We need a linear-axis pick and place module for our punching lines. Our own automation team will build about 20 a year and maintenance will look after them, so wear parts must be things we can reorder and swap. It takes flat, oily steel or aluminium blanks of up to 2 kg from below, because the dies block the way from above, and shifts them between three stations. That means 800 mm along the line at 1 m/s. Blanks lie 800 mm above the bed. The head must drop 40 mm clear of that and rise 40 mm above it, and correct 100 mm sideways, both at 0.25 m/s. Outlines change, some blanks have big cut-outs, and they can bow by 5 mm.

At the same stop a second head turns our own 1 kg tooling on an 8 mm upright shaft, to any angle, at 600 rpm. Its axis sits 886 mm upstream of the pick-up centre. It needs 130 mm of lift at 0.25 m/s and 200 mm sideways at 0.5 m/s. All positions come from the recipe, with no spanners at changeover. Neither head may sink when power fails.

The bed has two rows of seven M8 screws, 180 mm apart along the row and 156 mm between rows, plus two 8 mm dowels 960 mm apart in one row. The fixed part gets 1.8 m of line, and everything including movement gets 2.4 m. Stay within 360 mm either side of the centreline. Keep it under 80 kg for the hoist. Oil and punching scrap fall on it. Drives live in our cabinet, and you have 230 V, 24 V and air at 5 bar. I'd like parts and machining below 18,000 euros a unit, without the drives.

# The design

## What two heads at one stop demand

The heads work at the same stop and always 886 mm apart, so they can share one travel axis. Each needs its own lift and cross movement, and the second also turns. That makes six powered axes. I allow 45 kg for everything that travels, or 48 kg with both payloads.

| Choice | Taken | Rejected, and why |
|---|---|---|
| Carrying two heads | One carriage on a central saddle | A saddle under each head: 886 + 800 + 230 = 1,916 mm of track, over the 1,800 allowed |
| Travel drive | Toothed belt | 20 x 20 ball screw: 1 m/s needs 3,000 rpm, but about 1,150 mm of free screw is good for only some 1,900 |
| Holding blanks | Suction cups | Magnets don't hold aluminium; edge grippers need resetting for each outline |
| Lifts | Servo and ball screw | Air cylinders with fixed stops need a spanner at changeover |
| Second cross slide's motor | Folded beside the body | In line it would reach 213 + 44 + 118 = 375 mm from the centreline; the limit is 360 |

## Moving and stopping 48 kg

A 750 W servo drives through 22 and 64 teeth to a 24-tooth pulley, so the carriage moves 120 x 22/64 = 41.25 mm a motor turn. At 1 m/s the motor runs at 1,455 rpm. I set acceleration to 3 m/s²: 48 x 3 = 144 N, plus about 40 N of friction. The drive gives 345 N continuously and 1,040 N at peak.

The belt is 40 mm wide with steel cords. Each run is set to about 1,040 N, because near an end of travel the short run can lose almost the whole drive force. The idler's end plate keeps its full 12 mm between and above the bearing cheeks to hold them in line.

A coasting carriage brings ½ x 48 x 1² = 24 J, and nearer 27 J with rotor and chain. If it is still driven, 1,040 x 0.015 = 16 J come on top, and if the 69 - 60 = 9 kg that the module may be over budget all travel, ½ x 9 x 1² = 4.5 J more. That makes 47 J, 19 J more than an M14 absorber of 28 J takes, so a 58 J one, M20 x 1.5 with 15 mm of stroke, waits under each end of the saddle. Weight settles the carriage material. Deck, gusset and uprights are about 3.5 litres of metal; in steel they would add 18 kg and 9 J of impact, and the module could reach 69 + 18 = 87 kg, over the hoist's 80.

## A roof over the track

Scrap falls from above, so the body has a fixed arched cover. The saddle passes beneath it and comes up outside through wings, 3 mm from its sides. Two size-20 rails, 156 mm apart, carry four blocks. The side gaps stay open, with the blocks' wipers as the only seals.

## Carriage and lifts

A solid 10 mm deck, 582 mm long, carries an upright at each end. A 12 mm gusset ties the uprights together.

Both lifts use the same 400 W braked servo, 1:1 belt, 16 x 5 screw size and bearings. Thrust is 2π x 1.3 / 0.005 x 0.86 = 1,400 N, while the lifts hold 130 N at most. That is generous: a 0.64 N m motor would still give 690 N. One set of spares serves both lifts, except for screws and rails, whose lengths differ. A 5 mm ball screw can run back under load, hence the spring brakes. The screws and dowels that hold the lifts' belt plates are sized for the 4,200 N peak.

## Cross slides

| Axis | Motor and screw | Continuous force | Travel |
|---|---|---|---|
| Pick-up head | 100 W, 12 x 5 | 360 N | 114 mm |
| Second head | 200 W, 12 x 10 | 350 N | 243 mm |

Each runs on one miniature rail inside a milled body. A 0.15 mm steel strip closes the slot and rises over a bridge in the slider. A closed-loop stepper turns the host's tooling; its absolute encoder needs no homing.

## Holding an oily blank from below

Sixteen 10 mm treaded cups pull 2.6 N each. With friction of 0.25, they resist 0.25 x (41.6 + 19.6) = 15 N sideways; eight cups resist 10 N. Accelerating 2 kg at 3 m/s² takes 6 N, so half the cups may be uncovered, if the others surround the blank's centre of mass. Check valves shut those off. Sprung holders give each cup 8 mm of stroke for the bow.

## Pieces for twenty units a year

| Pieces | Material | Process and what it asks |
|---|---|---|
| Base profile, top cover | 6063-T6 | Extruded with slots and screw ports, sawn; rail seats and the slot for one bed dowel milled |
| Deck, uprights, gusset, tool plate | 6061-T6 | Cut from rolled plate; the low upright's pockets and rail seats milled; threads and edge holes follow in jigs |
| Saddle, lift channel, slide bodies, sliders, bearing blocks | 6061-T6 | Milled; related seats share a set-up |
| Belt covers, chain guard | 5052-H32 | Laser cut and folded; open corners |
| Drive and idler shafts | C45 | Turned, ground bearing seats |
| Cover strips, sensor flags | 301 spring steel | Laser cut flat |
| Strip guides, slider cap | Acetal | Milled |
| Standoffs, cup posts | 6061-T6 | Turned, tapped at both ends |
| Cable clamps | PA12 | Powder printed, no mould |

The cost aim rules out casting patterns and moulds. Where two dowels locate one piece of the module on another, one enters a round hole and the other a slot 2 mm longer than the dowel's diameter. Separately machined pieces then fit without hand work.

Motors, rails, ball screws, bearings, belts, pulleys, chains, absorbers, cups, valves and sensors are bought.

## Cables and air

The main chain bends at 45 / (2 sin 18°) = 73 mm, eight diameters of its thickest cable. A smaller chain serves the pick-up lift at 54 mm, 7.7 diameters of its 7 mm motor cable. Clamps and ties grip the lines at the chain ends, and the main chain's lines finish in one connector on the base. The travel servo plugs in directly.

## Building and servicing it

Rails, saddle, drive end and idler end go on the base first. The travel belt is tensioned before the cover is fitted. The carriage is built aside with both lift drives, then dowelled and bolted to the saddle. Cross slides, tool, chains and cables follow.

For service, take off the reduction cover, which hides one of the roof's four screws, and take out all four. Then push the carriage to the drive end, lift the roof's far end and draw it out lengthwise. The smaller belts slide on together with the motor's pulley, because the driven pulleys have no flanges.

## Check against the brief

- **Travel, 800 mm at 1 m/s:** met; 846 mm between limit sensors.
- **Pick-up height:** met; free cup lips move from 748 to 848 mm above the bed, 52 below and 48 above the blank.
- **Pick-up head sideways, 100 mm:** met, 114 mm.
- **Second head:** met, 886 mm upstream with 150 mm of lift and 243 mm sideways.
- **Head speeds:** met, but all four screws then turn at the motors' rated 3,000 rpm, with no reserve.
- **Turning 1 kg at 600 rpm:** to be tested with the real tooling's inertia.
- **2 kg blanks, cut-outs, 5 mm bow:** eight covered cups around the centre of mass are enough by calculation; grip on oil is to be tested. So is the bow: three cups pushed down 5 mm press back with 3 x 3.25 = 9.8 N, so a blank under 1 kg can rest on them before the others touch. At full suction they still grip 1 kg with 0.25 x (3 x 2.6 + 9.8) = 4.4 N, where 3 N are needed, but thirteen open cups then leak. If blanks slip, the holders need softer springs.
- **Recipe positions:** met, every axis is motor-positioned.
- **No sinking:** missed. The two lift brakes hold the heads only as long as the belt between brake and screw is whole. If it breaks, the head can fall on a fitter's hands, so each lift's screw needs a spring brake of its own; its room and weight have to be worked out.
- **Fixed length, 1.8 m:** met, 1,578 mm including the motor plug.
- **Swept length, 2.4 m:** met, about 2,100 mm with absorbers pushed home.
- **360 mm either side:** met, 326 mm near and 307 mm far, cables included.
- **Under 80 kg:** budget 60 kg, possibly 69; to be weighed.
- **Bed pattern, 230 V, 24 V, 5 bar:** partly missed. The base has the bed's hole pattern. One of its dowel holes is a slot along the line, because two round ones would have to match the bed's 960 mm closely. But the main chain's fixed end needs four more M4 threads in the bed. The connector plate must carry it instead, which lifts the chain by 4.6 mm towards its guard; the heights of chain, guard and the cables that hang above them have to be worked out together. The stepper's drive needs 48 V, so a 5 A supply for your cabinet, fed from your 230 V, comes with the module.
- **Oil and scrap:** to be tested, because of the open side gaps and the lifts' bare screws and rails; if scrap gets in, they need brushes and bellows.
- **Reorderable wear parts:** met for belts, bearings, cups and rails; ball screws need their ends machined to order, and strips and guides are simple cut pieces.
- **Twenty a year:** suits these processes.
- **Cost:** not costed; parts and machining have to be priced against your 18,000 euros before release. Shared lift parts, plate work and printed clamps serve it; two extrusion dies for some 25 m a year each work against it.

Trade-offs I accept, except that the first stays open until you have confirmed the line's guard:

- A full-torque stop reaches 1,040 / 54 = 19 m/s², with rotor and chain counted as 6 kg. That needs 39 N on a 2 kg blank, so it will slip. Emergency stops therefore brake at 3 m/s² instead, in 1² / (2 x 3) = 0.167 m, with full torque left to the limit sensors. The line's guard must catch a blank thrown there or in a power cut, and keep hands out for the 1 / 3 = 0.33 s of the gentler stop.
- From full speed a full-torque stop takes 26 mm, plus 10 mm for 10 ms of delay. The drive-end limit trips only 21 mm before the absorber, which takes the rest.
- The travelling load has 12 times the servo rotor's inertia, so tuning needs care.

The model below has no screw brakes yet, and its main chain still ends on the bed. I won't release it before both are worked out and you have confirmed that the line's guard catches a thrown blank and keeps hands out long enough.

design.py (build123d, millimetres) builds the pieces and their assembly, and ends with product, the parts list, where each made piece names the folder of its shop programs. Part 1 of 6:

FILE: design.py
"""Linear-axis pick and place module: a belt axis, two ball-screw lifts, two cross slides and a stepper."""

import math
from collections import namedtuple
from functools import cache

from build123d import *


UP, DOWN, FORE, AFT, FAR, NEAR = (0, 0, 1), (0, 0, -1), (1, 0, 0), (-1, 0, 0), (0, 1, 0), (0, -1, 0)
STANDING, HANGING = (Align.CENTER, Align.CENTER, Align.MIN), (Align.CENTER, Align.CENTER, Align.MAX)
CUT = Mode.SUBTRACT

# Screws and their holes, by metric size
PITCH = {3: 0.5, 4: 0.7, 5: 0.8, 6: 1, 8: 1.25}
TAP_DRILL = {3: 2.5, 4: 3.3, 5: 4.2, 6: 5, 8: 6.8}
CLEARANCE = {3: 3.4, 4: 4.5, 5: 5.5, 6: 6.6, 8: 9}
COUNTERBORE = {3: 6.2, 4: 7.8, 5: 9.5, 6: 11}
SINK = {3: 3.5, 4: 4.5, 5: 5.5, 6: 6.5}
CAP_HEAD = {3: 5.5, 4: 7, 5: 8.5, 6: 10, 8: 13}
HEX_KEY = {3: 2.5, 4: 3, 5: 4, 6: 5, 8: 6}
FLANGED = {5: (8, 5, 11.8), 6: (10, 6, 14.2)}  # DIN 6921 heads and DIN 6923 nuts: across flats, height, flange
BUTTON_HEAD, FLAT_HEAD = {3: (5.7, 1.65), 4: (7.6, 2.2), 5: (9.5, 2.75)}, {3: 6.7, 4: 9}
# Earth lug: bare ring terminal 2.5 mm2, M4
EARTH_HOLE = 4.3  # hole in the palm
EARTH_B = 8  # palm width
EARTH_T = 1.6  # palm thickness
EARTH_L = 18  # length overall
EARTH_TUBE = 4.2  # tube diameter
EARTH_INNER = 2.6  # tube bore
EARTH_BARREL = 7  # tube length for the crimp
DOWEL_D, SHORT_DOWEL, LONG_DOWEL = 6, 14, 20
PIN_3, PIN_4, PIN_5 = (3, 8), (4, 10), (5, 12)  # ISO 2338 dowels that stand half in each piece
PIN_FLOAT = 1  # a dowel's slot has the dowel's width, H9, and leaves it this much room at each end
G18_D, G18_PITCH, G18_DRILL = 9.728, 0.907, 8.8  # pipe thread G1/8
LEAD_IN = 0.5  # chamfer of bearing seats and shaft ends
CENTRE_HOLE, CENTRE_ANGLE = 4, 60  # in the ends of ground shafts
SHEET, BEND_R = 1.5, 1.5  # covers and flags

# Profile rails of size 20, 15, miniature 15 and miniature 12
Guide = namedtuple("Guide", "width height pitch screw head sink top gap block_w block_l steel_l along across thread deep")
GUIDE_20 = Guide(20, 17.5, 60, 5, 9.5, 8.5, 30, 4.6, 44, 77.5, 50.5, 36, 32, 5, 6)
GUIDE_15 = Guide(15, 15, 60, 4, 7.5, 5.3, 28, 4.3, 34, 61.4, 39.4, 26, 26, 4, 5)
MINI_15 = Guide(15, 10, 40, 3, 6, 4.5, 16, 4, 32, 42.1, 26.7, 20, 25, 3, 4)
MINI_12 = Guide(12, 8, 25, 3, 6, 4.5, 13, 3, 27, 45.4, 32.4, 20, 20, 3, 3.5)  # long carriage, 38 N m about the rail
SHOULDER, RAIL_PLAY = 1.5, 0.5  # a rail is pushed against a milled edge this high, and has room on its other side

# Ball bearings
Bearing = namedtuple("Bearing", "bore outside width")
B6003, B6000, B696, B7001, B708 = Bearing(17, 35, 10), Bearing(10, 26, 8), Bearing(6, 15, 5), Bearing(12, 28, 8), Bearing(8, 22, 7)
LOCK_NUT_H = 6
PILOT = 2  # an outer ring stands this far out of its seat and centres the next piece
END_PLAY = 0.2  # that piece leaves the drive shaft's bearings free
FLANGE_GAP = 0.4  # under a lift's screw support, which so clamps the outer rings of a pair that is up to 0.24 narrow
SHIM_BORE, SHIM_T, NIP = 16, 0.5, 0.03  # DIN 988; picked to the measured pair of a cross slide, so that its outer rings are nipped by 0.03 to 0.08
FLOAT = 2  # room beyond the tip of a ball screw
Circlip = namedtuple("Circlip", "groove groove_w collar t back lug lug_w hole gap")  # DIN 471, by the bearing that it holds
CIRCLIPS = {B6000: Circlip(9.6, 1.1, 1.9, 1, 1.8, 3.3, 3, 1.5, 2.4), B696: Circlip(5.7, 0.8, 1.2, 0.7, 1.3, 2.7, 2.4, 1.2, 1.5)}
SEAT_FIT = 0.01  # a ground seat is this much over its bearing's bore: m5

# HTD 5M belts and pulleys
BELT_PITCH, BELT_LAND, BELT_BACK, GROOVE_W, GROOVE_H = 5, 0.57, 1.17, 3.2, 2.2
TOOTH = [(-1.5, 0), (-0.8, 1.9), (0.8, 1.9), (1.5, 0)]  # along the belt, and below its land
Key = namedtuple("Key", "width length depth")  # DIN 6885 A, and the depth of its keyway in the shaft
Pulley = namedtuple("Pulley", "teeth bore face flange hub_d hub_l screw screw_l key")
TRAVEL_PULLEY = Pulley(24, 20, 42, 2, 38, 9, 5, 6, Key(6, 32, 3.5))
SMALL_PULLEY = Pulley(22, 19, 17, 1.5, 36, 8, 5, 6, Key(6, 25, 3.5))
SERVO_PULLEY = Pulley(24, 14, 11, 1, 30, 7, 4, 6, Key(5, 20, 3))
# The driven pulleys have no flanges: an endless belt slides onto them together with the motor's pulley
BIG_PULLEY = Pulley(64, 15, 20, 0, 40, 8, 6, 10, Key(5, 20, 3))
LIFT_PULLEY = Pulley(24, 10, 13, 0, 26, 7, 4, 6, Key(3, 16, 1.8))
CROSS_PULLEY = Pulley(24, 6, 13, 0, 20, 7, 4, 6, Key(2, 16, 1.2))
PULLEY_RIM, PULLEY_WEB = 7, 6  # of the big pulley
TRAVEL_BELT_W, REDUCTION_BELT_W, SHORT_BELT_W = 40, 15, 9
FLAT = 0.5  # depth of the flat under a coupling's set screw

# Servos with the standard 80, 60 and 40 mm flanges; a lead is its path from the socket to the plug
Servo = namedtuple("Servo", "frame length flange encoder pilot circle screw shaft shaft_l socket power_lead encoder_lead")
TRAVEL_SERVO = Servo(80, 143, 8, 28, 70, 90, 6, 19, 40, (76, 106), ((0, -46, -78), (0, -46, -43), (0, -97, -43)), ((0, -48, -131), (0, -128, -131)))
LIFT_SERVO = Servo(60, 168, 7, 25, 50, 70, 5, 14, 30, (68, 140), ((0, -36, -70), (0, -36, -36), (0, -80, -36)), ((0, -38, -158), (0, -122, -158)))
SECOND_SERVO = Servo(60, 118, 7, 35, 50, 70, 5, 14, 30, (34, 62), ((0, -36, -48), (-120, -36, -48)), ((0, -37, -104), (-50, -37, -104)))
TOOL_SERVO = Servo(40, 113, 6, 36, 30, 46, 4, 8, 25, (33, 60), ((0, -26, -35), (0, -26, -10), (0, -80, -10)), ((0, -28, -105), (0, -126, -105)))
POWER_LEAD_D, ENCODER_LEAD_D = 6, 4.5
POWER_PLUG_L, ENCODER_PLUG_L, CONTACT_DEPTH, SOCKET_H, SHAFT_IN = 22, 48, 3, 12, 30
STEPPER_W, STEPPER_L, STEPPER_HOLES, STEPPER_HOLE, STEPPER_FLANGE = 56.4, 64, 47.14, 5.1, 5  # NEMA 23
STEPPER_PILOT, STEPPER_PILOT_H, STEPPER_SHAFT, STEPPER_SHAFT_L = 38.1, 1.6, 8, 24
STEPPER_SEAMS, TERMINAL_W, TERMINAL_D = (-33, -52), 26, 11
STEPPER_GLANDS = [(-4, -STEPPER_W / 2 - TERMINAL_D - 9, -35), (4, -STEPPER_W / 2 - TERMINAL_D - 9, -50)]  # windings, encoder

# A1: body
BODY_L, BODY_W, END_T, WALL_H = 1243, 220, 12, 72
PROFILE_L = BODY_L - 2 * END_T
SKIN, SIDE_T = 3, 4
RAIL_Y, RAIL_SEAT, RAIL_L, RAIL_X = 78, 12, 1170, 604  # rails
T_SLOTS, T_LIP, T_DEPTH, T_MOUTH, T_ROOM, T_WALL = (9, 49), 1.8, 3.8, 3.4, 6.2, 2.8  # for M3 square nuts
SIDE_BAND = (22, 36)
HOST_HOLES = [(52 + 180 * k, s * RAIL_Y, RAIL_SEAT) for k in range(7) for s in (1, -1)]  # M8
HOST_DOWELS = [(x, -RAIL_Y, RAIL_SEAT) for x in (112, 1072)]  # 8 H7
FOOT_PORTS = [(s * RAIL_Y, 6.5) for s in (1, -1)]
WALL_PORTS = [(s * 105, z) for s in (1, -1) for z in (29, 63)]
COVER_W, COVER_TOP, COVER_EAVE, COVER_HEM, COVER_T, COVER_R = 194, 128, 115, 101, 2.5, 5
COVER_GROOVES, COVER_PORTS = (0, 38, 76), [(s * 90, 108) for s in (1, -1)]
COVER_PLAY = 0.6  # the hems end this far short of the idler end plate, as the tensioned belt draws the end plates together
SHOULDER_H = 74
BASE_EARTH = (620, BODY_W / 2 - 1, 29)

# A1: drive, measured from the drive shaft
DRIVE_X, DRIVE_Z, IDLER_X, MOTOR_OFFSET = -60, 64, 1200, 99.3
BLOCK_X, BLOCK_W, BLOCK_H, CHEEK_T = (-44, -DRIVE_X), 102, 110, 10
BLOCK_SCREWS = [(x, z) for x in (-37, 35) for z in (-37, 37)]
BLOCK_DOWELS = [(49, z) for z in (-45, 45)]
BLOCK_TIES = [(y, z) for y in (-24, 24) for z in (-44, 44)]
BELT_WINDOW, BLOCK_WALL = (50, 60), 10
CAP_SIZE, CAP_T, CAP_SCREWS = (52, 72), 13, [(x, z) for x in (-20, 20) for z in (-21, 21)]
LID_L, LID_SCREWS = 92, [(x, y) for x in (-11, 38) for y in (-46, 46)]
HOUSING_X, HOUSING_D, MOTOR_PLATE_T = (-147, 56), 63.5, 12
HOUSING_POSTS = [(-52, z) for z in (-45, 45)]
SHIFT = 2  # a belt's motor shifts this far each way
REDUCTION_Y = BLOCK_W / 2 + MOTOR_PLATE_T + 1
COVER_POST_L = HOUSING_D - MOTOR_PLATE_T - SHEET
IDLER_CHEEK_X, IDLER_CHEEK_H, IDLER_GAP, IDLER_CHEEK_T = (-24, BODY_L - END_T - IDLER_X), 54, 68, 14
IDLER_SCREWS = (-20, 20)

# A1: saddle
SADDLE_X, SADDLE_L, SADDLE_W, SADDLE_Z, SADDLE_TOP = 380, 230, 232, 70, 135
SADDLE_FLOOR, SADDLE_STEP, SADDLE_CHANNEL, WING_T, WING_Z = 8, 22, 108, 16, 80
RUNNERS = [(x, s * RAIL_Y) for x in (-70, 70) for s in (1, -1)]
RISER_H = SADDLE_Z - RAIL_SEAT - GUIDE_20.top
RUNNER_SINK, SADDLE_NOTCH, SADDLE_WINDOW = 10, 96, ((-44, 44), (50, 96))
WING_Y = (SADDLE_W - WING_T) / 2
WING_SCREWS = [(x, s * WING_Y) for x in (-107, -55, 55, 107) for s in (1, -1)]
WING_DOWELS = [(0, s * WING_Y) for s in (1, -1)]
CLAMP_L, CLAMP_W, CLAMP_T, CLAMP_X, LUG_T, LUG_Z = 55, 68, 7, 35, 10, 15
JAW_L, CLAMP_LIP = 45, 3.5
CLAMP_SCREWS = [(x, y) for x in (-14, 14) for y in (-27, 27)]
TRAVEL_R = TRAVEL_PULLEY.teeth * BELT_PITCH / (2 * math.pi)
JAW_T = DRIVE_Z + TRAVEL_R - BELT_LAND - SADDLE_Z - SADDLE_FLOOR
CLAMP_Z = DRIVE_Z + TRAVEL_R + BELT_BACK
TRAVEL_FLAG, TRAVEL_FLAG_Z = (29, 27), 87  # half the pitch of its screws, and the reach of its blade
TRAVEL_SENSORS = (141, 168, 1028)  # overrun, limit and home, limit; the limits trip 21 and 32 before the shock absorbers touch, 36 and 47 before the end
SENSOR_EARS, SENSOR_EAR_T = (-8, 8), 3

# A1: a hydraulic shock absorber M20 x 1.5 under each end of the saddle strikes the drive end plate or an idler cheek with its whole cap
BUFFER_D, BUFFER_PITCH, BUFFER_L, BUFFER_STROKE, BUFFER_ROD, BUFFER_CAP, BUFFER_NUT = 20, 1.5, 95, 15, 6, (14, 8), (24, 6)
BUFFER_Y, BUFFER_Z = (IDLER_GAP + IDLER_CHEEK_T) / 2, 50
BUFFER_BLOCK_X, BUFFER_BLOCK_W, BUFFER_SCREWS, BUFFER_NOSES = (48, 80), 28, (54, 74), (119, 100)
TRAVEL_ENDS = (END_T + BUFFER_CAP[1] + BUFFER_NOSES[0], IDLER_X + IDLER_CHEEK_X[0] - BUFFER_CAP[1] - BUFFER_NOSES[1])  # the saddle's middle with an absorber pushed home

# Carriage
DECK_T, DECK_W, DECK_WIDE, DECK_WIDE_L, PLATE_T = 10, 180, 230, 236, 12
DECK_TOP = SADDLE_TOP + DECK_T
LOW_X, TALL_X = 154, 724  # the uprights' faces toward the drive end
LOW_H, TALL_H, TALL_SHOULDER, TALL_CROWN = 357, 300, 245, 90
GUSSET_L, GUSSET_H, GUSSET_WAIST, GUSSET_FLAT, GUSSET_SLOPE = TALL_X - LOW_X - PLATE_T, 295, 103, 58, 105
GUSSET_X = (LOW_X + PLATE_T + TALL_X) / 2
GUSSET_WINDOW, GUSSET_WINDOW_AT = (36, 62), (219, 63)
GUSSET_FEET, GUSSET_ENDS, UPRIGHT_FEET = (-250, -125, 0, 125, 250), (50, 130, 265), (-70, -30, 30, 70)
TALL_SLOT, TALL_SLOTS = (22, 78), [(s * 55, z) for s in (1, -1) for z in (84, 207)]
CHANNEL_SCREWS = [(s * 35, z) for s in (1, -1) for z in (85, 182, 279)]
CHANNEL_DOWELS, UPRIGHT_DOWELS = [(22, 50), (-22, 250)], (-82, 82)
TALL_SPARE_HOLES = [(-82, 122), (-82, 143)]
LIFT_SENSOR, LIFT_SENSOR_HOLE, SENSOR_NUT_T = (19, 166), 12.5, 4
CARRIAGE_EARTH = (PLATE_T / 2, DECK_W / 2, 175)  # on the tall upright
RELIEF = 7  # depth of the pockets that lighten the end plates and the low upright

# Lifts, measured from the screw's axis on top of the belt plate; +x points to what carries the rails
CASE_Z, CASE_T, CASE_H, MOTOR_PAD, PAD_Y, LIFT_CENTRES, BACKING = 171, 10, 34, 2, -68, 120, 31
Lift = namedtuple("Lift", "x turn motor_angle case_x case_y stops top reach rail_x rail_l rail_z runners")
CHANNEL_W, CHANNEL_D, CHANNEL_WEB, CHANNEL_LEG, CHANNEL_TOP = 130, 33, 8, 22, 525
CHANNEL_X = TALL_X + PLATE_T
LOW = Lift(LOW_X - BACKING, 0, 265, (-51, BACKING), (-162, 66), [(5, 54), (5, -54)], 311, 38, BACKING + SHOULDER, 310, 169, (117, 187))
TALL = Lift(CHANNEL_X + CHANNEL_WEB + BACKING, 180, 240, (-95, BACKING + CHANNEL_WEB), (-138, 28), [(-34, 12), (-34, -12)], 281, 22,
            BACKING + CHANNEL_WEB - CHANNEL_D, 240, 136, (91, 161))
LIFT_RAIL_Y, LIFT_SCREW_D, LIFT_LEAD = 54, 16, 5
# The belt plates take the screws' thrust: at 4200 N no screw is pulled with more than 3 kN, and dowels take the shear
TALL_CASE_SCREWS, TALL_CASE_DOWELS = [(x, s * LIFT_RAIL_Y) for x in (13, 32) for s in (1, -1)], [(22.5, s * LIFT_RAIL_Y) for s in (1, -1)]  # up into the channel's legs
LOW_CASE_SCREWS, LOW_CASE_DOWELS = [(y, -5) for y in (-70, -25, 25, 55)] + [(-55, -19), (55, -19)], [(-44, -14), (44, -14)]  # into the upright, in two rows
CASE_LUG_T, CASE_LUG_Y, CASE_LUG_H, EAR_ROOT = 12, (38, 63), 26, 10  # lugs under the low plate, and the root of the tall plate's ear
SUPPORT_W, SUPPORT_T, SUPPORT_D, SUPPORT_H, SUPPORT_COLLAR = 44, 8, 36, 18, (29, 26)
SUPPORT_SCREWS = [(x, y) for x in (-16, 16) for y in (-16, 16)]
LIFT_SHOULDER = 2 * B7001.width - PILOT
LIFT_NUT_D, LIFT_FLANGE_T, LIFT_NUT_Z, NUT_BRACKET_H, NUT_BRACKET_W = 28, 10, 171, 40, 54
LIFT_NUT_SCREWS = [(x, y) for x in (-13.4, 13.4) for y in (-13.4, 13.4)]
NUT_BRACKET_SCREWS = [(y, z) for y in (-20.5, 20.5) for z in (10, 30)]
TOP_BLOCK_W, TOP_BLOCK_H, TOP_BLOCK_NOSE, TOP_BLOCK_SCREWS = 60, 20, 18, (-24, 24)  # the shelf passes its nose at 2
HEEL_T, HEEL_H, HEEL_DOWELS = 8, 9, [(-15, -4), (15, -4)]
HEAD_SCREWS = [(-10, -22), (-10, 22)]
HEAD_T, HEAD_BAR, HEAD_NOSE = 10, 29, 22
STOP_W, STOP_H, STOP_SINK, TOP_RING_H = 20, 18, 12, 10
FOOT_D, FOOT_W, FOOT_T, FOOT_SCREWS = 23, 46, 8, (-16, 16)  # the slides land on the stops' whole faces with feet
LIFT_PULLEY_Z, PROXIMITY_X, PROXIMITY_L = -CASE_T - 1, 23, 45
SPACER_Z, SPACER_L, SPACER_FLANGE, SPACER_WEB, SPACER_FOOT = 78, 140, 8, 14, (12, 7)
SPACER_D = LOW.rail_x - GUIDE_15.top + LOW.reach
LOW_SLIDE_W, LOW_SLIDE_Z, LOW_SLIDE_H = 140, 266, 132
LOW_SLIDE_X = LOW.x - LOW.reach - PLATE_T
LOW_SLIDE_SCREWS = [(s * LIFT_RAIL_Y, z) for s in (1, -1) for z in (20, 35, 100)]
LOW_SLIDE_SPARE_HOLES = [(s * LIFT_RAIL_Y, z) for s in (1, -1) for z in (51, 67)]
LOW_SHELF_D, LOW_SHELF_W, LOW_SHELF_SCREWS, LOW_SHELF_DOWELS = 73, 160, (-56, -20, 20, 56), (-38, 38)
TALL_SLIDE_W, TALL_SLIDE_Z, TALL_SLIDE_H, TALL_SLIDE_T = 144, 237, 229, 10
TALL_SLIDE_X = TALL.x + TALL.reach
SHELF_D, SHELF_W, SHELF_T, SHELF_SCREWS, SHELF_DOWELS = 84, 244, 10, (-46, -14, 14, 46), (-30, 30)
SHELF_Z = TALL_SLIDE_Z + TALL_SLIDE_H
RIB_H, RIB_SCREWS, RIB_TOP_SCREWS, RIB_ARM_SCREWS = 198, (-28, -75, -170), (14, 34), (-90, -180)
CLEAT, CLEAT_Y, CLEAT_SCREW = 20, 61, 8

# Cross slides, measured from the underside of the body at its drive end; +x points to the drive
Cross = namedtuple("Cross", "length width upper height ledge floor guide slider_l slider_x runners strip end_t block_t screw ports dowels mounts seat_dowels sensor_x lead")
A3 = Cross(250, 54, 38, 55, 24, 5, MINI_12, 110, -129, (-35, 11), 25, 10, 19, 3, (22, (6, 18)), (22, 12), (23, (-220, -160, -100, -40)), (22, (-232, -25)), -182, 5)
A4 = Cross(393, 82, 62, 66, 21, 8, MINI_15, 124, -149, (-44, 14), 42, 10, 36, 4, (35, (5.5, 15.5)), (20, 4.5), (36, (-322, -222, -122, -22)), (-22, (-249, -105)), -319, 10)
A3_AT, A4_AT = (849, 129, SHELF_Z + SHELF_T), (41, -177, LOW_SLIDE_Z + LOW_SLIDE_H + PLATE_T)
CROSS_WALL, CROSS_SCREW_D, AXIS_OVER, SLIDER_CORE, SLIDER_SCREW_SEAT, PAD_T, PAD_OUT, RING_T = 3, 12, 16, 32, 27, 10, 6, 8  # insides
# The sealing strip lies on the body's lips; between two guides it rises over a bridge in the slider
STRIP_T, STRIP_OVERLAP, STRIP_R, STRIP_RUN_OUT, SLIDER_PLAY = 0.15, 2, 30, 6, 1
BRIDGE_L, BRIDGE_T, TAPE_W, TAPE_T = 60, 4, 20, 0.25
STRIP_GUIDE_T, STRIP_GUIDE_H, STRIP_GUIDE_SCREW = 5, 7, 4  # heights over the lips
CROSS_NUT_D, CROSS_NUT_L, CROSS_FLANGE, CROSS_FLANGE_T = 24, 30, (30, 40), 10  # the standard flanged nut of a 12 mm ball screw
CROSS_NUT_SCREWS = [(y, z) for y in (-11.3, 11.3) for z in (-11.3, 11.3)]  # M4 on a 32 circle
PAD_SCREWS, PAD_DOWELS, STRIP_SCREWS, CROSS_FLAG, SENSOR_DROP = (-38, -10, 10, 38), (-24, 24), (-7, 7), (20, 15), 20
SIDE_GROOVE = 3  # along A3's body
A4_FEET = [(x, y) for x in (-237, -117) for y in (-22, 22)]
COUPLING_BOX_L, COUPLING_BOX_W, COUPLING_L, COUPLING_D, COUPLING_X, COUPLING_SCREWS = 44, 42, 24, 19, 28.5, (4.5, 19)
BELT_BOX_Y, BELT_BOX_H, BELT_BOX_D, BELT_PLATE_T, A4_CENTRES = (-41, 113), 74, 32, 8, 75
BELT_PLATE_SCREWS, BELT_BOX_SCREWS = [(y, z) for y in (-26, 26) for z in (16, 54)], (17, 57)
WIPER_L, WIPER_W, WIPER_T, PAD_L, WIPER_SCREWS = 144, 68, 4, 90, [(x, y) for x in (-55, 55) for y in (-28, 28)]
HANGER_T, HANGER_PLATE, HANGER_W, HANGER_X, STEPPER_X, STEPPER_TOP = 7, 5, 32, -8, -37, 466

# Tool, measured from the middle of the A3 slider
TABLE_X, TABLE_Y, TABLE_T = (-71, 71), (-80, 70), 12
TOOL_RISER_X, TOOL_RISER_Y, TOOL_RISER_H = (-69, 31), (-70, 50), 36
RISER_SCREWS, PILLARS = [(x, y) for x in (-59, 21) for y in (-52, 22)], [(47, -62), (47, 42)]
PILLAR_D, RISER_PIN, RISER_DOWELS = 16, (5, 45), [(-59, -15), (21, -15)]
ADAPTER_W, ADAPTER_T, STANDOFF_D, STANDOFF_L = 185, 10, 12, 94
STANDOFFS = [(x, y) for x in (-66, 66) for y in (-66, 66)]
TOOL_W, TOOL_T = 280, 6
CUP_POSTS = [(-111, 61, 135), (-26, 62, 70), (-69, 34, 135), (-121, -10, 315), (-124, -69, 115), (-69, -33, 100), (-3, 19, 135), (36, 61, 80),
             (123, 61, 135), (67, 21, 285), (-8, -47, 80), (1, -70, 190), (72, -45, 0), (119, -2, 100), (122, -67, 135), (-118, 29, 20)]  # x, y, bearing of the elbow
SENSOR_POSTS = [(126, -26, 90), (-128, 11, 160)]
POST_FOOT_D, POST_FOOT_H, POST_D, POST_H, POST_FLATS, POST_FLAT_Z = 20, 3, 17, 33, 15, (9, 21)
TUBE_HOLE = 7
POST_THREAD, POST_PITCH, POST_TAP, POST_FOOT_TAP = 12, 1, 20, 8  # fine thread above, M5 below
HOLDER_H, HOLDER_HEX, PORT_H, ELBOW_H, ELBOW_REACH, TUBE_D, AIR_BORE = 45, 12, 31, 11, 14, 4, 2.5
PLUNGER_D, PLUNGER_STROKE, PLUNGER_PIN, VALVE_L, VALVE_BORE = 9, 8, 2, 5, 1.2
# Flat vacuum cup 10 mm on an M5 fitting
CUP_D = 10  # lip diameter, free
CUP_H = 7  # height of the rubber
CUP_NECK = 3  # height of the neck
CUP_WALL = 1.3  # wall thickness at the neck
CUP_POST = 4  # diameter of the spigot that holds the cup
CUP_BARB = 0.51  # how far the barb that keeps the cup on stands out of the spigot
CUP_CAVITY = 1.4  # depth of the hollow
CUP_N = 6  # pads of the tread
CUP_DT = 5  # thread diameter, major
CUP_PITCH = 0.8  # thread pitch
CUP_LT = 4.5  # thread length
CUP_HEX = 8  # width across flats
CUP_HEX_H = 3  # height of the hexagon
CUP_BORE = 2  # suction bore
CUP_LIP = HOLDER_H + CUP_HEX_H + CUP_H
PART_SENSOR_STEM, PART_SENSOR_GAP = 26, 3
PART_SENSOR_TOP = CUP_LIP - PLUNGER_STROKE - PART_SENSOR_GAP  # the heads stay under the part
MANIFOLD_L, MANIFOLD_W, MANIFOLD_H, MANIFOLD_Y, GALLERY_Z = 150, 20, 30, 128, -19
MANIFOLD_SCREWS, MANIFOLD_PORTS = (-51, 0, 51), (-50, -30, -10, 10, 30, 50)
EJECTOR_AT, EJECTOR_T, EJECTOR_W, EJECTOR_H, EJECTOR_SCREWS = (50, -28), 30, 42, 50, (-14, 14)

# Cable chains: the bend at each pin, from the end that is screwed to the carriage
Chain = namedtuple("Chain", "pitch width height cheek bar pad play links loop start heading holes")
CHAIN_BEND, LOOP_LINKS = 36, 5
MAIN_CHAIN = Chain(45, 118, 32, 8, 30, 2, 3, 30, 16.5, (906, 199, 165), 180, ((22, -35), (22, 35), (37, -35), (37, 35)))
LIFT_CHAIN = Chain(33.3, 50, 25, 5, 10, 0, 5.5, 10, 3.5, (TALL_X + 12.5, -123, 247), 90, ((13, -11), (13, 11), (31, -11), (31, 11)))
LATCH_X, LATCH_W, LATCH_H = 18, 8, 17  # the notch for a crossbar's latch in the main chain's side plates
RACK_PITCH, RACK_L, RACK_N = 4, 5, 23  # the separators' rack on its crossbars
COMB_PITCH, COMB_TOOTH, COMB_TOP, TIE_W, TIE_T, TIE_X = 8, (8, 4, 3), -5.5, 2.5, 0.9, 48  # the lift chain's end links have a tooth for each cable's tie
CHAIN_END_L, CHAIN_END_T, CHAIN_BAR_T, CHAIN_ARM_T, CHAIN_ARM_SCREWS = 44, 4, 3, 10, (73, 84)
CHAIN_ARM_Z = MAIN_CHAIN.start[2] + MAIN_CHAIN.height / 2 + MAIN_CHAIN.pad
CHAIN_SPAN = LIFT_CHAIN.pitch * sum(math.sin(math.radians(CHAIN_BEND * k)) for k in range(1, LOOP_LINKS))
LIFT_ARM_X, LIFT_ARM_T = TALL_X + LIFT_CHAIN.height + CHAIN_SPAN, 8
RIB_D = LIFT_ARM_X - TALL_SLIDE_X - TALL_SLIDE_T
ANCHOR_T, ANCHOR_Y, ANCHOR_SCREWS = 6, (-144, -70), [(-81, 71), (-81, 89)]
GUARD_X, GUARD_W, GUARD_Z, GUARD_LIP, GUARD_WEB, GUARD_SCREWS = (104, 260), 179, 188, 28, 55, (20, 42)
GUARD_T, GUARD_R = 3, 4
HUB_Z, HUB_T, HUB_SCREWS, HUB_PORTS = 440, 12, (-16, 16), (-15, -5, 5, 15)  # the sensor box on the low upright

# Cables by their diameters, in the order in which they lie side by side
BRAKED_D, POWER_D, ENCODER_D, SENSOR_D, BOX_D, EJECTOR_D, AIR_D, EARTH_D = 9, 7, 5, 3, 5, 6, 6, 3.6
LIFT_LINES = (SENSOR_D, POWER_D, ENCODER_D, AIR_D, EJECTOR_D)  # A3's home sensor and servo, the ejector
LOOP_LINES = (POWER_D, ENCODER_D, POWER_D, ENCODER_D, SENSOR_D)  # the stepper, A4's servo and home sensor
TRUNK_LINES = (BRAKED_D, ENCODER_D, *LOOP_LINES[:4], BOX_D, SENSOR_D)  # A6's servo, the stepper, A4's servo, the sensor box, A2's home sensor
MAIN_LINES = (*LIFT_LINES, BRAKED_D, ENCODER_D, *TRUNK_LINES[:7], EARTH_D)  # with A2's servo
LANE_GAP, SQUEEZE, CABLE_BEND = 0.9, 0.5, 3.2  # a clamp's groove is narrower than its cable by the squeeze; bends in diameters
CABLE_CLAMP_W, CABLE_CLAMP_H, MAIN_CLAMP_H, CABLE_CLAMP_END, MAIN_CLAMP_X = 12, 7, 12.5, 4.5, 58
TRUNK_CLAMP_X, TRUNK_Z, TRUNK_EDGE_Z = (580, 370), 205, 234  # on the gusset, and on the tall upright's edge
LOOP_CLAMP, SLIDE_CLAMP, PLATE_CLAMP, SHELF_CLAMP = (72, 370), (64, 356), (844, -10), (853, 45)  # on the low upright and slide, on the tall belt plate, under the shelf
CLIP_D, CLIP_W, CLIP_T, CLIP_REACH, CLIP_POST_L = 12, 10, 1.2, 14, 70  # nylon P-clips, each for two cables
SHELF_CLIP, BODY_CLIP, TABLE_CLIP = (46, 58), (62, -150), (64, 45)  # their screws: under the low shelf, A4's body and the table
CONNECTOR_X, CONNECTOR_L, CONNECTOR_W, CONNECTOR_H, CONNECTOR_EAR = 84, 64, 108, 28, 4  # from the main chain's last pin
CONNECTOR_SCREWS = [(x, s * 60) for x in (96, 130) for s in (1, -1)]
CONNECTOR_PLATE_X, CONNECTOR_PLATE_T, CONNECTOR_PLATE_SCREWS, UPSTAND = (50, 138), 6, (62, 126), (5, 15)

# Frames of the sub-assemblies
DRIVE = Pos(DRIVE_X, 0, DRIVE_Z)
IDLER = Pos(IDLER_X, 0, DRIVE_Z)
SADDLE = Pos(SADDLE_X, 0, SADDLE_Z)
DECK = Pos(SADDLE_X, 0, SADDLE_TOP)
LOW_UPRIGHT, TALL_UPRIGHT = Pos(LOW_X, 0, DECK_TOP), Pos(TALL_X, 0, DECK_TOP)
CHANNEL = Pos(CHANNEL_X, 0, CASE_Z)
LOW_SLIDE, TALL_SLIDE = Pos(LOW_SLIDE_X, 0, LOW_SLIDE_Z), Pos(TALL_SLIDE_X, 0, TALL_SLIDE_Z)
SHELF = Pos(TALL_SLIDE_X, 0, SHELF_Z)
TOOL_AXIS, SECOND_AXIS = Pos(A3_AT) * Rot(Z=90), Pos(A4_AT) * Rot(Z=-90)
TABLE_Z = A3_AT[2] + A3.height + 1 + PAD_T
TABLE = Pos(A3_AT[0], A3_AT[1] + A3.slider_x, TABLE_Z)
ADAPTER = TABLE * Pos(Z=TABLE_T + TOOL_RISER_H)
TOOL = ADAPTER * Pos(Z=ADAPTER_T + STANDOFF_L)
A4_PAD_Z, STEPPER_Y = A4_AT[2] + A4.height + 1 + PAD_T, A4_AT[1] - A4.slider_x
STEPPER = Pos(STEPPER_X, STEPPER_Y, STEPPER_TOP - HANGER_PLATE)

# Strokes, from buffer to buffer
TRAVEL_RANGE = [TRAVEL_ENDS[0] + BUFFER_STROKE - SADDLE_X, TRAVEL_ENDS[1] - BUFFER_STROKE - SADDLE_X]
LIFT_RANGE = [CASE_Z + STOP_H + FOOT_T - TALL_SLIDE_Z, TALL.top - TOP_RING_H - LIFT_NUT_Z - NUT_BRACKET_H]
SECOND_LIFT_RANGE = [STOP_H - SPACER_Z, LOW.top - TOP_RING_H - LIFT_NUT_Z - NUT_BRACKET_H]


def cross_range(c):
    return [RING_T - c.length - c.slider_x + c.slider_l / 2, -RING_T - CROSS_FLANGE_T - c.slider_x - c.slider_l / 2]


# ---------------------------------------------------------------- features

def at_x(x, points):
    return [(x, y, z) for y, z in points]


def at_y(y, points):
    return [(x, y, z) for x, z in points]


def at_z(z, points):
    return [(x, y, z) for x, y in points]


def both(half):
    return (-half, half)


def polar(radius, angle):
    return (radius * math.cos(math.radians(angle)), radius * math.sin(math.radians(angle)))


def facing(points, way):
    return [Plane(origin=p, z_dir=way).location for p in points]


def frame(origin, x_dir, z_dir):
    return Plane(origin=origin, x_dir=x_dir, z_dir=z_dir).location


def rect(x, y, radius=0, mode=Mode.ADD):
    """A rectangle in the open sketch, from and to in x and y."""
    with Locations((sum(x) / 2, sum(y) / 2)):
        if radius:
            RectangleRounded(x[1] - x[0], y[1] - y[0], radius, mode=mode)
        else:
            Rectangle(x[1] - x[0], y[1] - y[0], mode=mode)


def bevelled(x, y, corner, mode=Mode.ADD):
    """A rectangle with its four corners cut off."""
    (x0, x1), (y0, y1), c = x, y, corner
    Polygon((x0 + c, y0), (x1 - c, y0), (x1, y0 + c), (x1, y1 - c), (x1 - c, y1), (x0 + c, y1), (x0, y1 - c), (x0, y0 + c), align=None, mode=mode)


def corners(sketch, *points):
    return [sketch.vertices().sort_by_distance((x, y, 0))[0] for x, y in points]


def slab(x, y, z, mode=Mode.ADD):
    """A block in the open part, from and to in x, y and z."""
    with Locations((sum(x) / 2, sum(y) / 2, sum(z) / 2)):
        Box(abs(x[1] - x[0]), abs(y[1] - y[0]), abs(z[1] - z[0]), mode=mode)


def boss(points, way, d, height):
    with Locations(*facing(points, way)):
        Cylinder(d / 2, height, align=STANDING)


def drill(points, way, d, depth):
    """Holes into the face that looks toward way."""
    with Locations(*facing(points, way)):
        Cylinder(d / 2, depth, align=HANGING, mode=CUT)


def tap(points, way, m, depth, blind=True):
    drill(points, way, m, depth)
    if blind:
        drill(points, way, TAP_DRILL[m], depth + 2 * PITCH[m])


def clear(points, way, m, depth, sunk=False):
    drill(points, way, CLEARANCE[m], depth)
    if sunk:
        drill(points, way, COUNTERBORE[m], SINK[m])


def pin_room(pin):
    """Diameter and depth of the hole for half a dowel."""
    return pin[0], pin[1] / 2 + 0.5


def pin_holes(points, way, pin):
    drill(points, way, *pin_room(pin))


def hole_and_slot(points, way, d, depth):
    """For two dowels that stand in another piece: a round hole locates the first, and a slot that points at it takes the second."""
    first, second = map(Vector, points)
    drill([first], way, d, depth)
    with BuildPart() as slot:
        with BuildSketch(Plane(origin=second, x_dir=second - first, z_dir=way)):
            SlotOverall(d + 2 * PIN_FLOAT, d)
        extrude(amount=-depth)
    add(slot.part, mode=CUT)


def keyway(p, z):
    """For a pulley's key, toward +x in a shaft along z."""
    with BuildPart() as slot:
        with BuildSketch(Plane.YZ.offset(p.bore / 2)), Locations((0, z)):
            SlotOverall(p.key.length, p.key.width, rotation=90)
        extrude(amount=-p.key.depth)
    add(slot.part, mode=CUT)


def countersink(points, way, d, top):
    with Locations(*facing(points, way)):
        Cone(d / 2, top / 2, (top - d) / 2, align=HANGING, mode=CUT)


def seat(points, way, d, depth):
    """An H7 bore with its lead-in."""
    drill(points, way, d, depth)
    countersink(points, way, d, d + 2 * LEAD_IN)


def turned(profile):
    """A solid of revolution about z, from (diameter, z) along its outline."""
    with BuildPart() as part:
        with BuildSketch(Plane.XZ):
            Polygon(*[(d / 2, z) for d, z in profile], align=None)
        revolve(axis=Axis.Z)
    return part.part


def ring(inside, outside, height):
    return turned([(inside, 0), (outside, 0), (outside, height), (inside, height)])


def flange(span, height, t=SHEET, r=BEND_R):
    """A right-angled bend and its leg. The sheet comes from -x, lies on z = 0 and folds up."""
    with BuildPart() as part:
        with BuildSketch(Plane.XZ):
            with Locations((0, r + t)):
                Circle(r + t)
                Circle(r, mode=CUT)
            rect((0, r + t), (0, r + t), mode=Mode.INTERSECT)
        extrude(amount=span / 2, both=True)
        slab((r, r + t), both(span / 2), (r + t, height))
    return part.part


def tray(x, y, height, sides=(FORE, AFT, FAR, NEAR)):
    """A folded box, open toward +z; x and y are its outside."""
    bend = BEND_R + SHEET
    x0, x1, y0, y1 = x[0] + bend * (AFT in sides), x[1] - bend * (FORE in sides), y[0] + bend * (NEAR in sides), y[1] - bend * (FAR in sides)
    edges = {FORE: (x1, (y0 + y1) / 2, y1 - y0), AFT: (x0, (y0 + y1) / 2, y1 - y0), FAR: ((x0 + x1) / 2, y1, x1 - x0), NEAR: ((x0 + x1) / 2, y0, x1 - x0)}
    with BuildPart() as part:
        slab((x0, x1), (y0, y1), (0, SHEET))
        for side in sides:
            with Locations(frame((*edges[side][:2], 0), side, UP)):
                add(flange(edges[side][2], height))
    return part.part


def rail_holes(g, length):
    count = int((length - 12) // g.pitch) + 1
    return [(k - (count - 1) / 2) * g.pitch for k in range(count)]


def runner_holes(g, centres):
    return [(x + a, y + b) for x, y in centres for a in both(g.along / 2) for b in both(g.across / 2)]


def lanes(lines):
    """The middles of cables that lie side by side."""
    width = sum(lines) + LANE_GAP * (len(lines) - 1)
    return [sum(lines[:k]) + LANE_GAP * k + (d - width) / 2 for k, d in enumerate(lines)]


def clamp_screws(lines, middle=0):
    return [middle + s for s in both(lanes(lines)[-1] + lines[-1] / 2 + CABLE_CLAMP_END)]


def servo_holes(s, centre=(0, 0)):
    """The flange's screws: four, or two across on the 40 mm frame."""
    spots = [polar(s.circle / 2, a) for a in ((45, 225) if s.frame == 40 else (45, 135, 225, 315))]
    return [(centre[0] + x, centre[1] + y) for x, y in spots]


def servo_slots(s, centre, angle):
    """Slots for a servo's pilot and screws, along its belt."""
    with Locations(centre):
        SlotCenterToCenter(2 * SHIFT, s.pilot + 0.2, rotation=angle, mode=CUT)
    with Locations(*servo_holes(s, centre)):
        SlotCenterToCenter(2 * SHIFT, CLEARANCE[s.screw], rotation=angle, mode=CUT)


# ---------------------------------------------------------------- A1, the long axis

def base_section(stock=0):
    """The extruded base; the rail seats leave the die with stock on them."""
    side = BODY_W / 2
    with BuildSketch() as section:
        rect((0, side), (0, SKIN))
        rect((RAIL_Y - GUIDE_20.width / 2 - 3, RAIL_Y + GUIDE_20.width / 2), (0, RAIL_SEAT + stock))
        rect((RAIL_Y - GUIDE_20.width / 2 - 3, RAIL_Y - GUIDE_20.width / 2 + stock), (0, RAIL_SEAT + 2.5))  # the rail's shoulder
        rect((side - SIDE_T, side), (0, WALL_H - 5))
        Polygon((side - 9, WALL_H - 14), (side, WALL_H - 14), (side, WALL_H - 5), (side - 4, WALL_H), (side - 9, WALL_H), align=None)
        rect((side - 9, side), (24, 34))
        for z in T_SLOTS:
            rect((side - T_LIP - T_DEPTH - T_WALL, side), (z - T_ROOM / 2 - SKIN, z + T_ROOM / 2 + T_WALL))
            rect((side - T_LIP - T_DEPTH, side - T_LIP), (z - T_ROOM / 2, z + T_ROOM / 2), mode=CUT)
            rect((side - T_LIP, side), (z - T_MOUTH / 2, z + T_MOUTH / 2), mode=CUT)
        rect((side - 1, side), SIDE_BAND, mode=CUT)
        mirror(about=Plane.YZ)
    return section.sketch


TRAVEL_RAIL_SCREWS = [(RAIL_X + x, s * RAIL_Y) for s in (1, -1) for x in rail_holes(GUIDE_20, RAIL_L)]


def make_base_profile():
    with BuildPart() as part:
        extrude(Plane.YZ * base_section(), PROFILE_L, dir=FORE)
        tap([(x - END_T, y, RAIL_SEAT) for x, y in TRAVEL_RAIL_SCREWS], UP, GUIDE_20.screw, RAIL_SEAT, blind=False)
        tap(HOST_HOLES, UP, 8, RAIL_SEAT, blind=False)
        hole_and_slot(HOST_DOWELS, UP, 8, RAIL_SEAT)
        tap([BASE_EARTH], FAR, 4, 8, blind=False)
        for x, way in ((0, AFT), (PROFILE_L, FORE)):
            tap(at_x(x, FOOT_PORTS), way, 5, 15)
            tap(at_x(x, WALL_PORTS), way, 4, 10)
    return part.part


def crown(inset, bottom):
    """The cover's outside, or the parallel to it that lies inset further in."""
    hip = (COVER_W / 2 - COVER_R, COVER_EAVE)
    rise = COVER_TOP - COVER_R - COVER_EAVE
    radius = (hip[0] ** 2 + rise ** 2) / (2 * rise)
    lean, r = math.asin(hip[0] / radius), COVER_R - inset
    knee = (hip[0] + r * math.sin(lean), hip[1] + r * math.cos(lean))
    with BuildSketch() as sketch:
        with BuildLine():
            ThreePointArc((-knee[0], knee[1]), (0, COVER_TOP - inset), knee)
            for s in (1, -1):
                RadiusArc((s * knee[0], knee[1]), (s * (hip[0] + r), hip[1]), s * r)
            Polyline((hip[0] + r, hip[1]), *bottom, *[(-y, z) for y, z in bottom[::-1]], (-hip[0] - r, hip[1]))
        make_face()
    return sketch.sketch, radius + COVER_R


def cover_section():
    outside, radius = crown(0, [(COVER_W / 2, COVER_HEM)])
    with BuildSketch() as section:
        add(outside)
        add(crown(COVER_T, [(COVER_W / 2 - COVER_T, COVER_HEM - 1)])[0], mode=CUT)
        for y, z in COVER_PORTS:
            with Locations((y + math.copysign(0.75, y), z)):
                RectangleRounded(10.5, 9, 1)
        for y in {s * y for y in COVER_GROOVES for s in (1, -1)}:
            z = COVER_TOP - radius + math.sqrt(radius ** 2 - y ** 2)
            rect((y - 0.8, y + 0.8), (z - 0.6, z + 1), mode=CUT)
    return section.sketch


def make_top_cover():
    """With the carriage at the drive end and its four screws out, the far end lifts over the idler end plate and the cover draws out lengthwise."""
    with BuildPart() as part:
        extrude(Plane.YZ * cover_section(), BODY_L, dir=FORE)
        for x, inner, way in ((0, END_T, AFT), (BODY_L, BODY_L - END_T - COVER_PLAY, FORE)):
            slab((x, inner), both(BODY_W / 2), (0, COVER_EAVE), CUT)  # only the roof runs over the end plates
            tap(at_x(inner, COVER_PORTS), way, 4, 10)
    return part.part


def end_plate():
    with BuildPart() as part:
        extrude(Plane.YZ * crown(COVER_T + 0.2, [(BODY_W / 2, SHOULDER_H), (BODY_W / 2, 2), (BODY_W / 2 - 2, 0)])[0], END_T, dir=FORE)
        clear(at_x(0, FOOT_PORTS), AFT, 5, END_T, sunk=True)
        clear(at_x(0, WALL_PORTS + COVER_PORTS), AFT, 4, END_T, sunk=True)
        with BuildSketch(Plane.YZ.offset(END_T)):  # pockets inside
            rect((51, 96), (18, 98), 9)
            mirror(about=Plane.YZ)
        extrude(amount=-RELIEF, mode=CUT)
    return part.part


def make_drive_end_plate():
    with BuildPart() as part:
        add(end_plate())
        with BuildSketch(Plane.YZ), Locations((0, DRIVE_Z)):
            RectangleRounded(*BELT_WINDOW, 4.5)
        extrude(amount=END_T, mode=CUT)
        clear([(END_T, y, DRIVE_Z + z) for y, z in BLOCK_TIES], FORE, 6, END_T, sunk=True)
    return part.part


IDLER_TIES = [(y, DRIVE_Z + z) for y in both((IDLER_GAP + IDLER_CHEEK_T) / 2) for z in IDLER_SCREWS]

def make_idler_end_plate():
    """It has its full thickness between and above the cheeks, so that they keep the idler's bearings in line under the belt's pull."""
    with BuildPart() as part:
        add(end_plate())
        with BuildSketch(Plane.YZ.offset(END_T)):
            rect(both(IDLER_GAP / 2 - 3), (10, DRIVE_Z - IDLER_CHEEK_H / 2), 9)
        extrude(amount=-RELIEF, mode=CUT)
        clear(at_x(0, IDLER_TIES), AFT, 5, END_T, sunk=True)
    return part.part


def make_drive_block():
    near, far = CHEEK_T - BLOCK_W / 2, BLOCK_W / 2
    with BuildPart() as part:
        with BuildSketch(Plane.XZ.offset(-far)) as section:
            rect(BLOCK_X, both(BLOCK_H / 2))
            rect((-32, 26), both(BLOCK_H / 2 - BLOCK_WALL), 11, CUT)
            rect((0, BLOCK_X[1]), both(BELT_WINDOW[1] / 2), mode=CUT)
        extrude(amount=far - near)
        with BuildSketch(Plane.XY.offset(BLOCK_H / 2)):  # the belt is threaded through this hatch
            rect((-20, 14), both(30), 6.5)
        extrude(amount=-BLOCK_WALL, mode=CUT)
        for y, way in ((near, NEAR), (far, FAR)):
            tap(at_y(y, BLOCK_SCREWS), way, 5, 12)
            drill(at_y(y, BLOCK_DOWELS), way, DOWEL_D, 8)
        tap(at_x(BLOCK_X[1], BLOCK_TIES), FORE, 6, 13)
        tap([(x, y, BLOCK_H / 2) for x, y in LID_SCREWS if y > 0], UP, 3, 6)
    return part.part


def make_drive_cheek():
    with BuildPart() as part:
        slab(BLOCK_X, (0, CHEEK_T), both(BLOCK_H / 2))
        seat([(0, 0, 0)], NEAR, B6003.outside, CHEEK_T)
        clear(at_y(0, BLOCK_SCREWS), NEAR, 5, CHEEK_T)
        tap(at_y(0, CAP_SCREWS), NEAR, 5, CHEEK_T, blind=False)
        hole_and_slot(at_y(CHEEK_T, BLOCK_DOWELS), FAR, DOWEL_D, 6.5)
        tap([(x, y + BLOCK_W / 2, BLOCK_H / 2) for x, y in LID_SCREWS if y < 0], UP, 3, 6)
    return part.part


def make_bearing_cap():
    with BuildPart() as part:
        with BuildSketch(Plane.XZ):
            bevelled(both(CAP_SIZE[0] / 2), both(CAP_SIZE[1] / 2), 3)
        extrude(amount=CAP_T)
        seat([(0, 0, 0)], FAR, B6003.outside, PILOT + END_PLAY)
        drill([(0, 0, 0)], FAR, B6003.outside - 5, 6)
        clear(at_y(0, CAP_SCREWS), FAR, 5, CAP_T)
    return part.part


def make_drive_lid():
    with BuildPart() as part:
        with BuildSketch():
            rect((BLOCK_X[1] - LID_L, BLOCK_X[1]), both(BLOCK_W / 2), 1)
        extrude(amount=SHEET)
        clear(at_z(SHEET, LID_SCREWS), UP, 3, SHEET)
    return part.part


INSET = SHEET + 0.2  # of a plate inside its folded cover
TRAVEL_MOTOR = (-MOTOR_OFFSET, 0)


def make_motor_plate():
    with BuildPart() as part:
        with BuildSketch(Plane.XZ):
            rect((HOUSING_X[0] + INSET, HOUSING_X[1] - INSET), both(BLOCK_H / 2 - INSET))
            servo_slots(TRAVEL_SERVO, TRAVEL_MOTOR, 0)
        extrude(amount=-MOTOR_PLATE_T)
        seat([(0, 0, 0)], NEAR, B6003.outside, B6003.width)
        drill([(0, 0, 0)], NEAR, B6003.outside - 5, MOTOR_PLATE_T)
        hole_and_slot(at_y(0, BLOCK_DOWELS), NEAR, DOWEL_D, 6.5)
        clear(at_y(MOTOR_PLATE_T, BLOCK_SCREWS), FAR, 5, MOTOR_PLATE_T, sunk=True)
        tap(at_y(MOTOR_PLATE_T, HOUSING_POSTS), FAR, 4, MOTOR_PLATE_T, blind=False)
    return part.part


def make_reduction_cover():
    with BuildPart() as part:
        add(tray(HOUSING_X, both(BLOCK_H / 2), HOUSING_D))
        clear(at_z(0, HOUSING_POSTS), DOWN, 4, SHEET)
    return part.part


def shaft_profile(first, second, end):
    """Outline of a pulley shaft, whose shoulders lie at first and second."""
    d, big, start = B6003.bore + SEAT_FIT, TRAVEL_PULLEY.bore, first - B6003.width
    return [(d - 2 * LEAD_IN, start), (d, start + LEAD_IN), (d, first), (big - 2 * LEAD_IN, first), (big, first + LEAD_IN),
            (big, second - LEAD_IN), (big - 2 * LEAD_IN, second), (d, second), (d, end - LEAD_IN), (d - 2 * LEAD_IN, end)]


def stub_profile(d, start, length):
    return [(d, start), (d, start + length - LEAD_IN), (d - 2 * LEAD_IN, start + length)]


# Shafts along z, with their keyways toward +x: the pulley, and the keyway's middle
DRIVE_SHAFT = shaft_profile(B6003.width - PILOT - BLOCK_W / 2, BLOCK_W / 2, REDUCTION_Y) + stub_profile(BIG_PULLEY.bore, REDUCTION_Y, 28)
IDLER_KEYWAYS = [(TRAVEL_PULLEY, -15)]
DRIVE_KEYWAYS = [*IDLER_KEYWAYS, (BIG_PULLEY, REDUCTION_Y + 12)]
IDLER_SHAFT = shaft_profile(-IDLER_GAP / 2, IDLER_GAP / 2, IDLER_GAP / 2 + B6003.width)


def pulley_shaft(profile, keyways):
    start, end, centre = profile[0][1], profile[-1][1], CENTRE_HOLE / 2 / math.tan(math.radians(CENTRE_ANGLE / 2))
    with BuildPart() as part:
        add(turned([(0, start + centre), (CENTRE_HOLE, start), *profile, (CENTRE_HOLE, end), (0, end - centre)]))
        for p, z in keyways:
            keyway(p, z)
    return part.part


def make_drive_shaft():
    return pulley_shaft(DRIVE_SHAFT, DRIVE_KEYWAYS)


def make_idler_shaft():
    return pulley_shaft(IDLER_SHAFT, IDLER_KEYWAYS)


def make_idler_cheek():
    middle = IDLER_CHEEK_T / 2
    with BuildPart() as part:
        slab(IDLER_CHEEK_X, (0, IDLER_CHEEK_T), both(IDLER_CHEEK_H / 2))
        seat([(0, 0, 0)], NEAR, B6003.outside, B6003.width)
        drill([(0, 0, 0)], NEAR, B6003.outside - 5, IDLER_CHEEK_T)
        tap([(IDLER_CHEEK_X[1], middle, z) for z in IDLER_SCREWS], FORE, 5, 11)
    return part.part


SADDLE_CLAMP_SCREWS = [(x + c, y) for c in both(CLAMP_X) for x, y in CLAMP_SCREWS]


def make_saddle():
    top, inner = SADDLE_TOP - SADDLE_Z, SADDLE_W / 2 - WING_T
    with BuildPart() as part:
        with BuildSketch(Plane.YZ):
            rect((0, inner), (0, SADDLE_FLOOR))
            rect((SADDLE_CHANNEL / 2, inner), (0, SADDLE_STEP))
            rect((inner, SADDLE_W / 2), (WING_Z - SADDLE_Z, top))
            mirror(about=Plane.YZ)
        extrude(amount=SADDLE_L / 2, both=True)
        with BuildSketch():
            rect(*SADDLE_WINDOW, 11)
            mirror(about=Plane.XZ)
            rect((SADDLE_NOTCH, SADDLE_L), both(SADDLE_WINDOW[1][1]), 11)  # room for the idler
            mirror(about=Plane.YZ)
        extrude(amount=SADDLE_STEP, mode=CUT)
        clear([(s * x, s * BUFFER_Y, SADDLE_FLOOR) for s in (1, -1) for x in BUFFER_SCREWS], UP, 6, SADDLE_FLOOR)
        clear(at_z(SADDLE_STEP, runner_holes(GUIDE_20, RUNNERS)), UP, 5, SADDLE_STEP)
        drill(at_z(SADDLE_STEP, runner_holes(GUIDE_20, RUNNERS)), UP, COUNTERBORE[5], RUNNER_SINK)
        tap(at_z(SADDLE_FLOOR, SADDLE_CLAMP_SCREWS), UP, 5, SADDLE_FLOOR, blind=False)
        tap(at_z(top, WING_SCREWS), UP, 6, 15)
        drill(at_z(top, WING_DOWELS), UP, DOWEL_D, 12)
        tap([(x, -SADDLE_W / 2, TRAVEL_FLAG_Z - SADDLE_Z) for x in both(TRAVEL_FLAG[0])], NEAR, 4, 8)
    return part.part


def make_saddle_riser():
    with BuildPart() as part:
        with BuildSketch():
            RectangleRounded(GUIDE_20.steel_l, GUIDE_20.block_w, 5)
        extrude(amount=RISER_H)
        drill([(0, 0, RISER_H)], UP, 34, RISER_H)
        clear(at_z(RISER_H, runner_holes(GUIDE_20, [(0, 0)])), UP, 5, RISER_H)
    return part.part


def make_buffer_block():
    axis = BUFFER_Z - SADDLE_Z
    with BuildPart() as part:
        slab(BUFFER_BLOCK_X, both(BUFFER_BLOCK_W / 2), (axis - BUFFER_BLOCK_W / 2, 0))
        drill([(BUFFER_BLOCK_X[1], 0, axis)], FORE, BUFFER_D, BUFFER_BLOCK_X[1] - BUFFER_BLOCK_X[0])
        tap([(x, 0, 0) for x in BUFFER_SCREWS], UP, 6, -axis, blind=False)
    return part.part


def make_belt_clamp():
    """Its lips take the toothed jaw along, so that the tension screw draws the belt's ends together"""
    sole = -BELT_BACK - BELT_LAND
    with BuildPart() as part:
        with BuildSketch(Plane.XY.offset(sole - CLAMP_LIP)):
            rect(both(CLAMP_L / 2), both(CLAMP_W / 2), 3)
            with Locations(*CLAMP_SCREWS):
                SlotCenterToCenter(4 * SHIFT, CLEARANCE[5], mode=CUT)
        extrude(amount=CLAMP_T - sole + CLAMP_LIP)
        slab(both(JAW_L / 2 + 0.1), both(CLAMP_W / 2), (sole - CLAMP_LIP, sole), CUT)
        slab(both(CLAMP_L / 2), both(TRAVEL_BELT_W / 2 + 0.5), (-CLAMP_T, 0), CUT)
        slab((-CLAMP_L / 2, LUG_T - CLAMP_L / 2), both(10), (CLAMP_T, LUG_Z + 7))
        clear([(-CLAMP_L / 2, 0, LUG_Z)], AFT, 6, LUG_T)
    return part.part


def flag(half_pitch, reach, m, height):
    with BuildPart() as part:
        with BuildSketch():
            rect(both(half_pitch + 7), both(height / 2), 1)
            rect(both(7), (-reach, 0), 1)
        extrude(amount=SHEET)
        clear([(x, 0, SHEET) for x in both(half_pitch)], UP, m, SHEET)
    return part.part


def make_travel_flag():
    return flag(*TRAVEL_FLAG, 4, 13)


def make_slide_flag():
    return flag(*CROSS_FLAG, 3, 9)


# ---------------------------------------------------------------- carriage

DECK_SCREWS = [(GUSSET_X + x - SADDLE_X, 0) for x in GUSSET_FEET] + [(x + PLATE_T / 2 - SADDLE_X, y) for x in (LOW_X, TALL_X) for y in UPRIGHT_FEET]
DECK_DOWELS = [(x + PLATE_T / 2 - SADDLE_X, y) for x in (LOW_X, TALL_X) for y in UPRIGHT_DOWELS]


def make_deck():
    """The deck is left solid: its twist is what the tool leans on."""
    x0, x1 = LOW_X - SADDLE_X, TALL_X + PLATE_T - SADDLE_X
    with BuildPart() as part:
        with BuildSketch() as plan:
            rect((x0, x1), both(DECK_W / 2))
            rect(both(DECK_WIDE_L / 2), both(DECK_WIDE / 2), 3)
            fillet(corners(plan, *[(x, y) for x in both(DECK_WIDE_L / 2) for y in both(DECK_W / 2)]), 20)
        extrude(amount=DECK_T)
        for pair in (DECK_DOWELS[:2], DECK_DOWELS[2:]):
            hole_and_slot(at_z(DECK_T, pair), UP, *pin_room(PIN_5))
        clear(at_z(DECK_T, WING_SCREWS), UP, 6, DECK_T, sunk=True)
        hole_and_slot(at_z(DECK_T, sorted(WING_DOWELS)), UP, DOWEL_D, DECK_T)  # the slot, on the far side
        clear(at_z(0, DECK_SCREWS), DOWN, 5, DECK_T, sunk=True)
    return part.part


def make_gusset():
    end = GUSSET_L / 2
    knee, foot = (end - GUSSET_FLAT, GUSSET_H), (end - GUSSET_FLAT - GUSSET_SLOPE, GUSSET_WAIST)
    with BuildPart() as part:
        with BuildSketch(Plane.XZ) as side:
            Polygon((-end, 0), (end, 0), (end, GUSSET_H), knee, foot, (-foot[0], foot[1]), (-knee[0], knee[1]), (-end, GUSSET_H), align=None)
            fillet(corners(side, foot, (-foot[0], foot[1])), 50)
            fillet(corners(side, knee, (-knee[0], knee[1])), 15)
            with Locations(*[(x, GUSSET_WINDOW_AT[1]) for x in both(GUSSET_WINDOW_AT[0])]):
                RectangleRounded(*GUSSET_WINDOW, 5.5, mode=CUT)
        extrude(amount=PLATE_T / 2, both=True)
        tap([(x - GUSSET_X, PLATE_T / 2, z - DECK_TOP) for x in TRUNK_CLAMP_X for z in clamp_screws(TRUNK_LINES, TRUNK_Z)], FAR, 4, 8)
        tap([(x, 0, 0) for x in GUSSET_FEET], DOWN, 5, 13)
        for x, way in ((-end, AFT), (end, FORE)):
            tap([(x, 0, z) for z in GUSSET_ENDS], way, 5, 12)
    return part.part


def lift_frame(lift):
    return Pos(lift.x, 0, CASE_Z) * Rot(Z=lift.turn)


def on_upright(points, z=0):
    """Places on a lift, z above its belt plate, as the upright has them."""
    return [(y, CASE_Z + z + h - DECK_TOP) for y, h in points]


def lift_rail_screws(lift):
    return [(y, lift.rail_z + z) for y in both(LIFT_RAIL_Y) for z in rail_holes(GUIDE_15, lift.rail_l)]
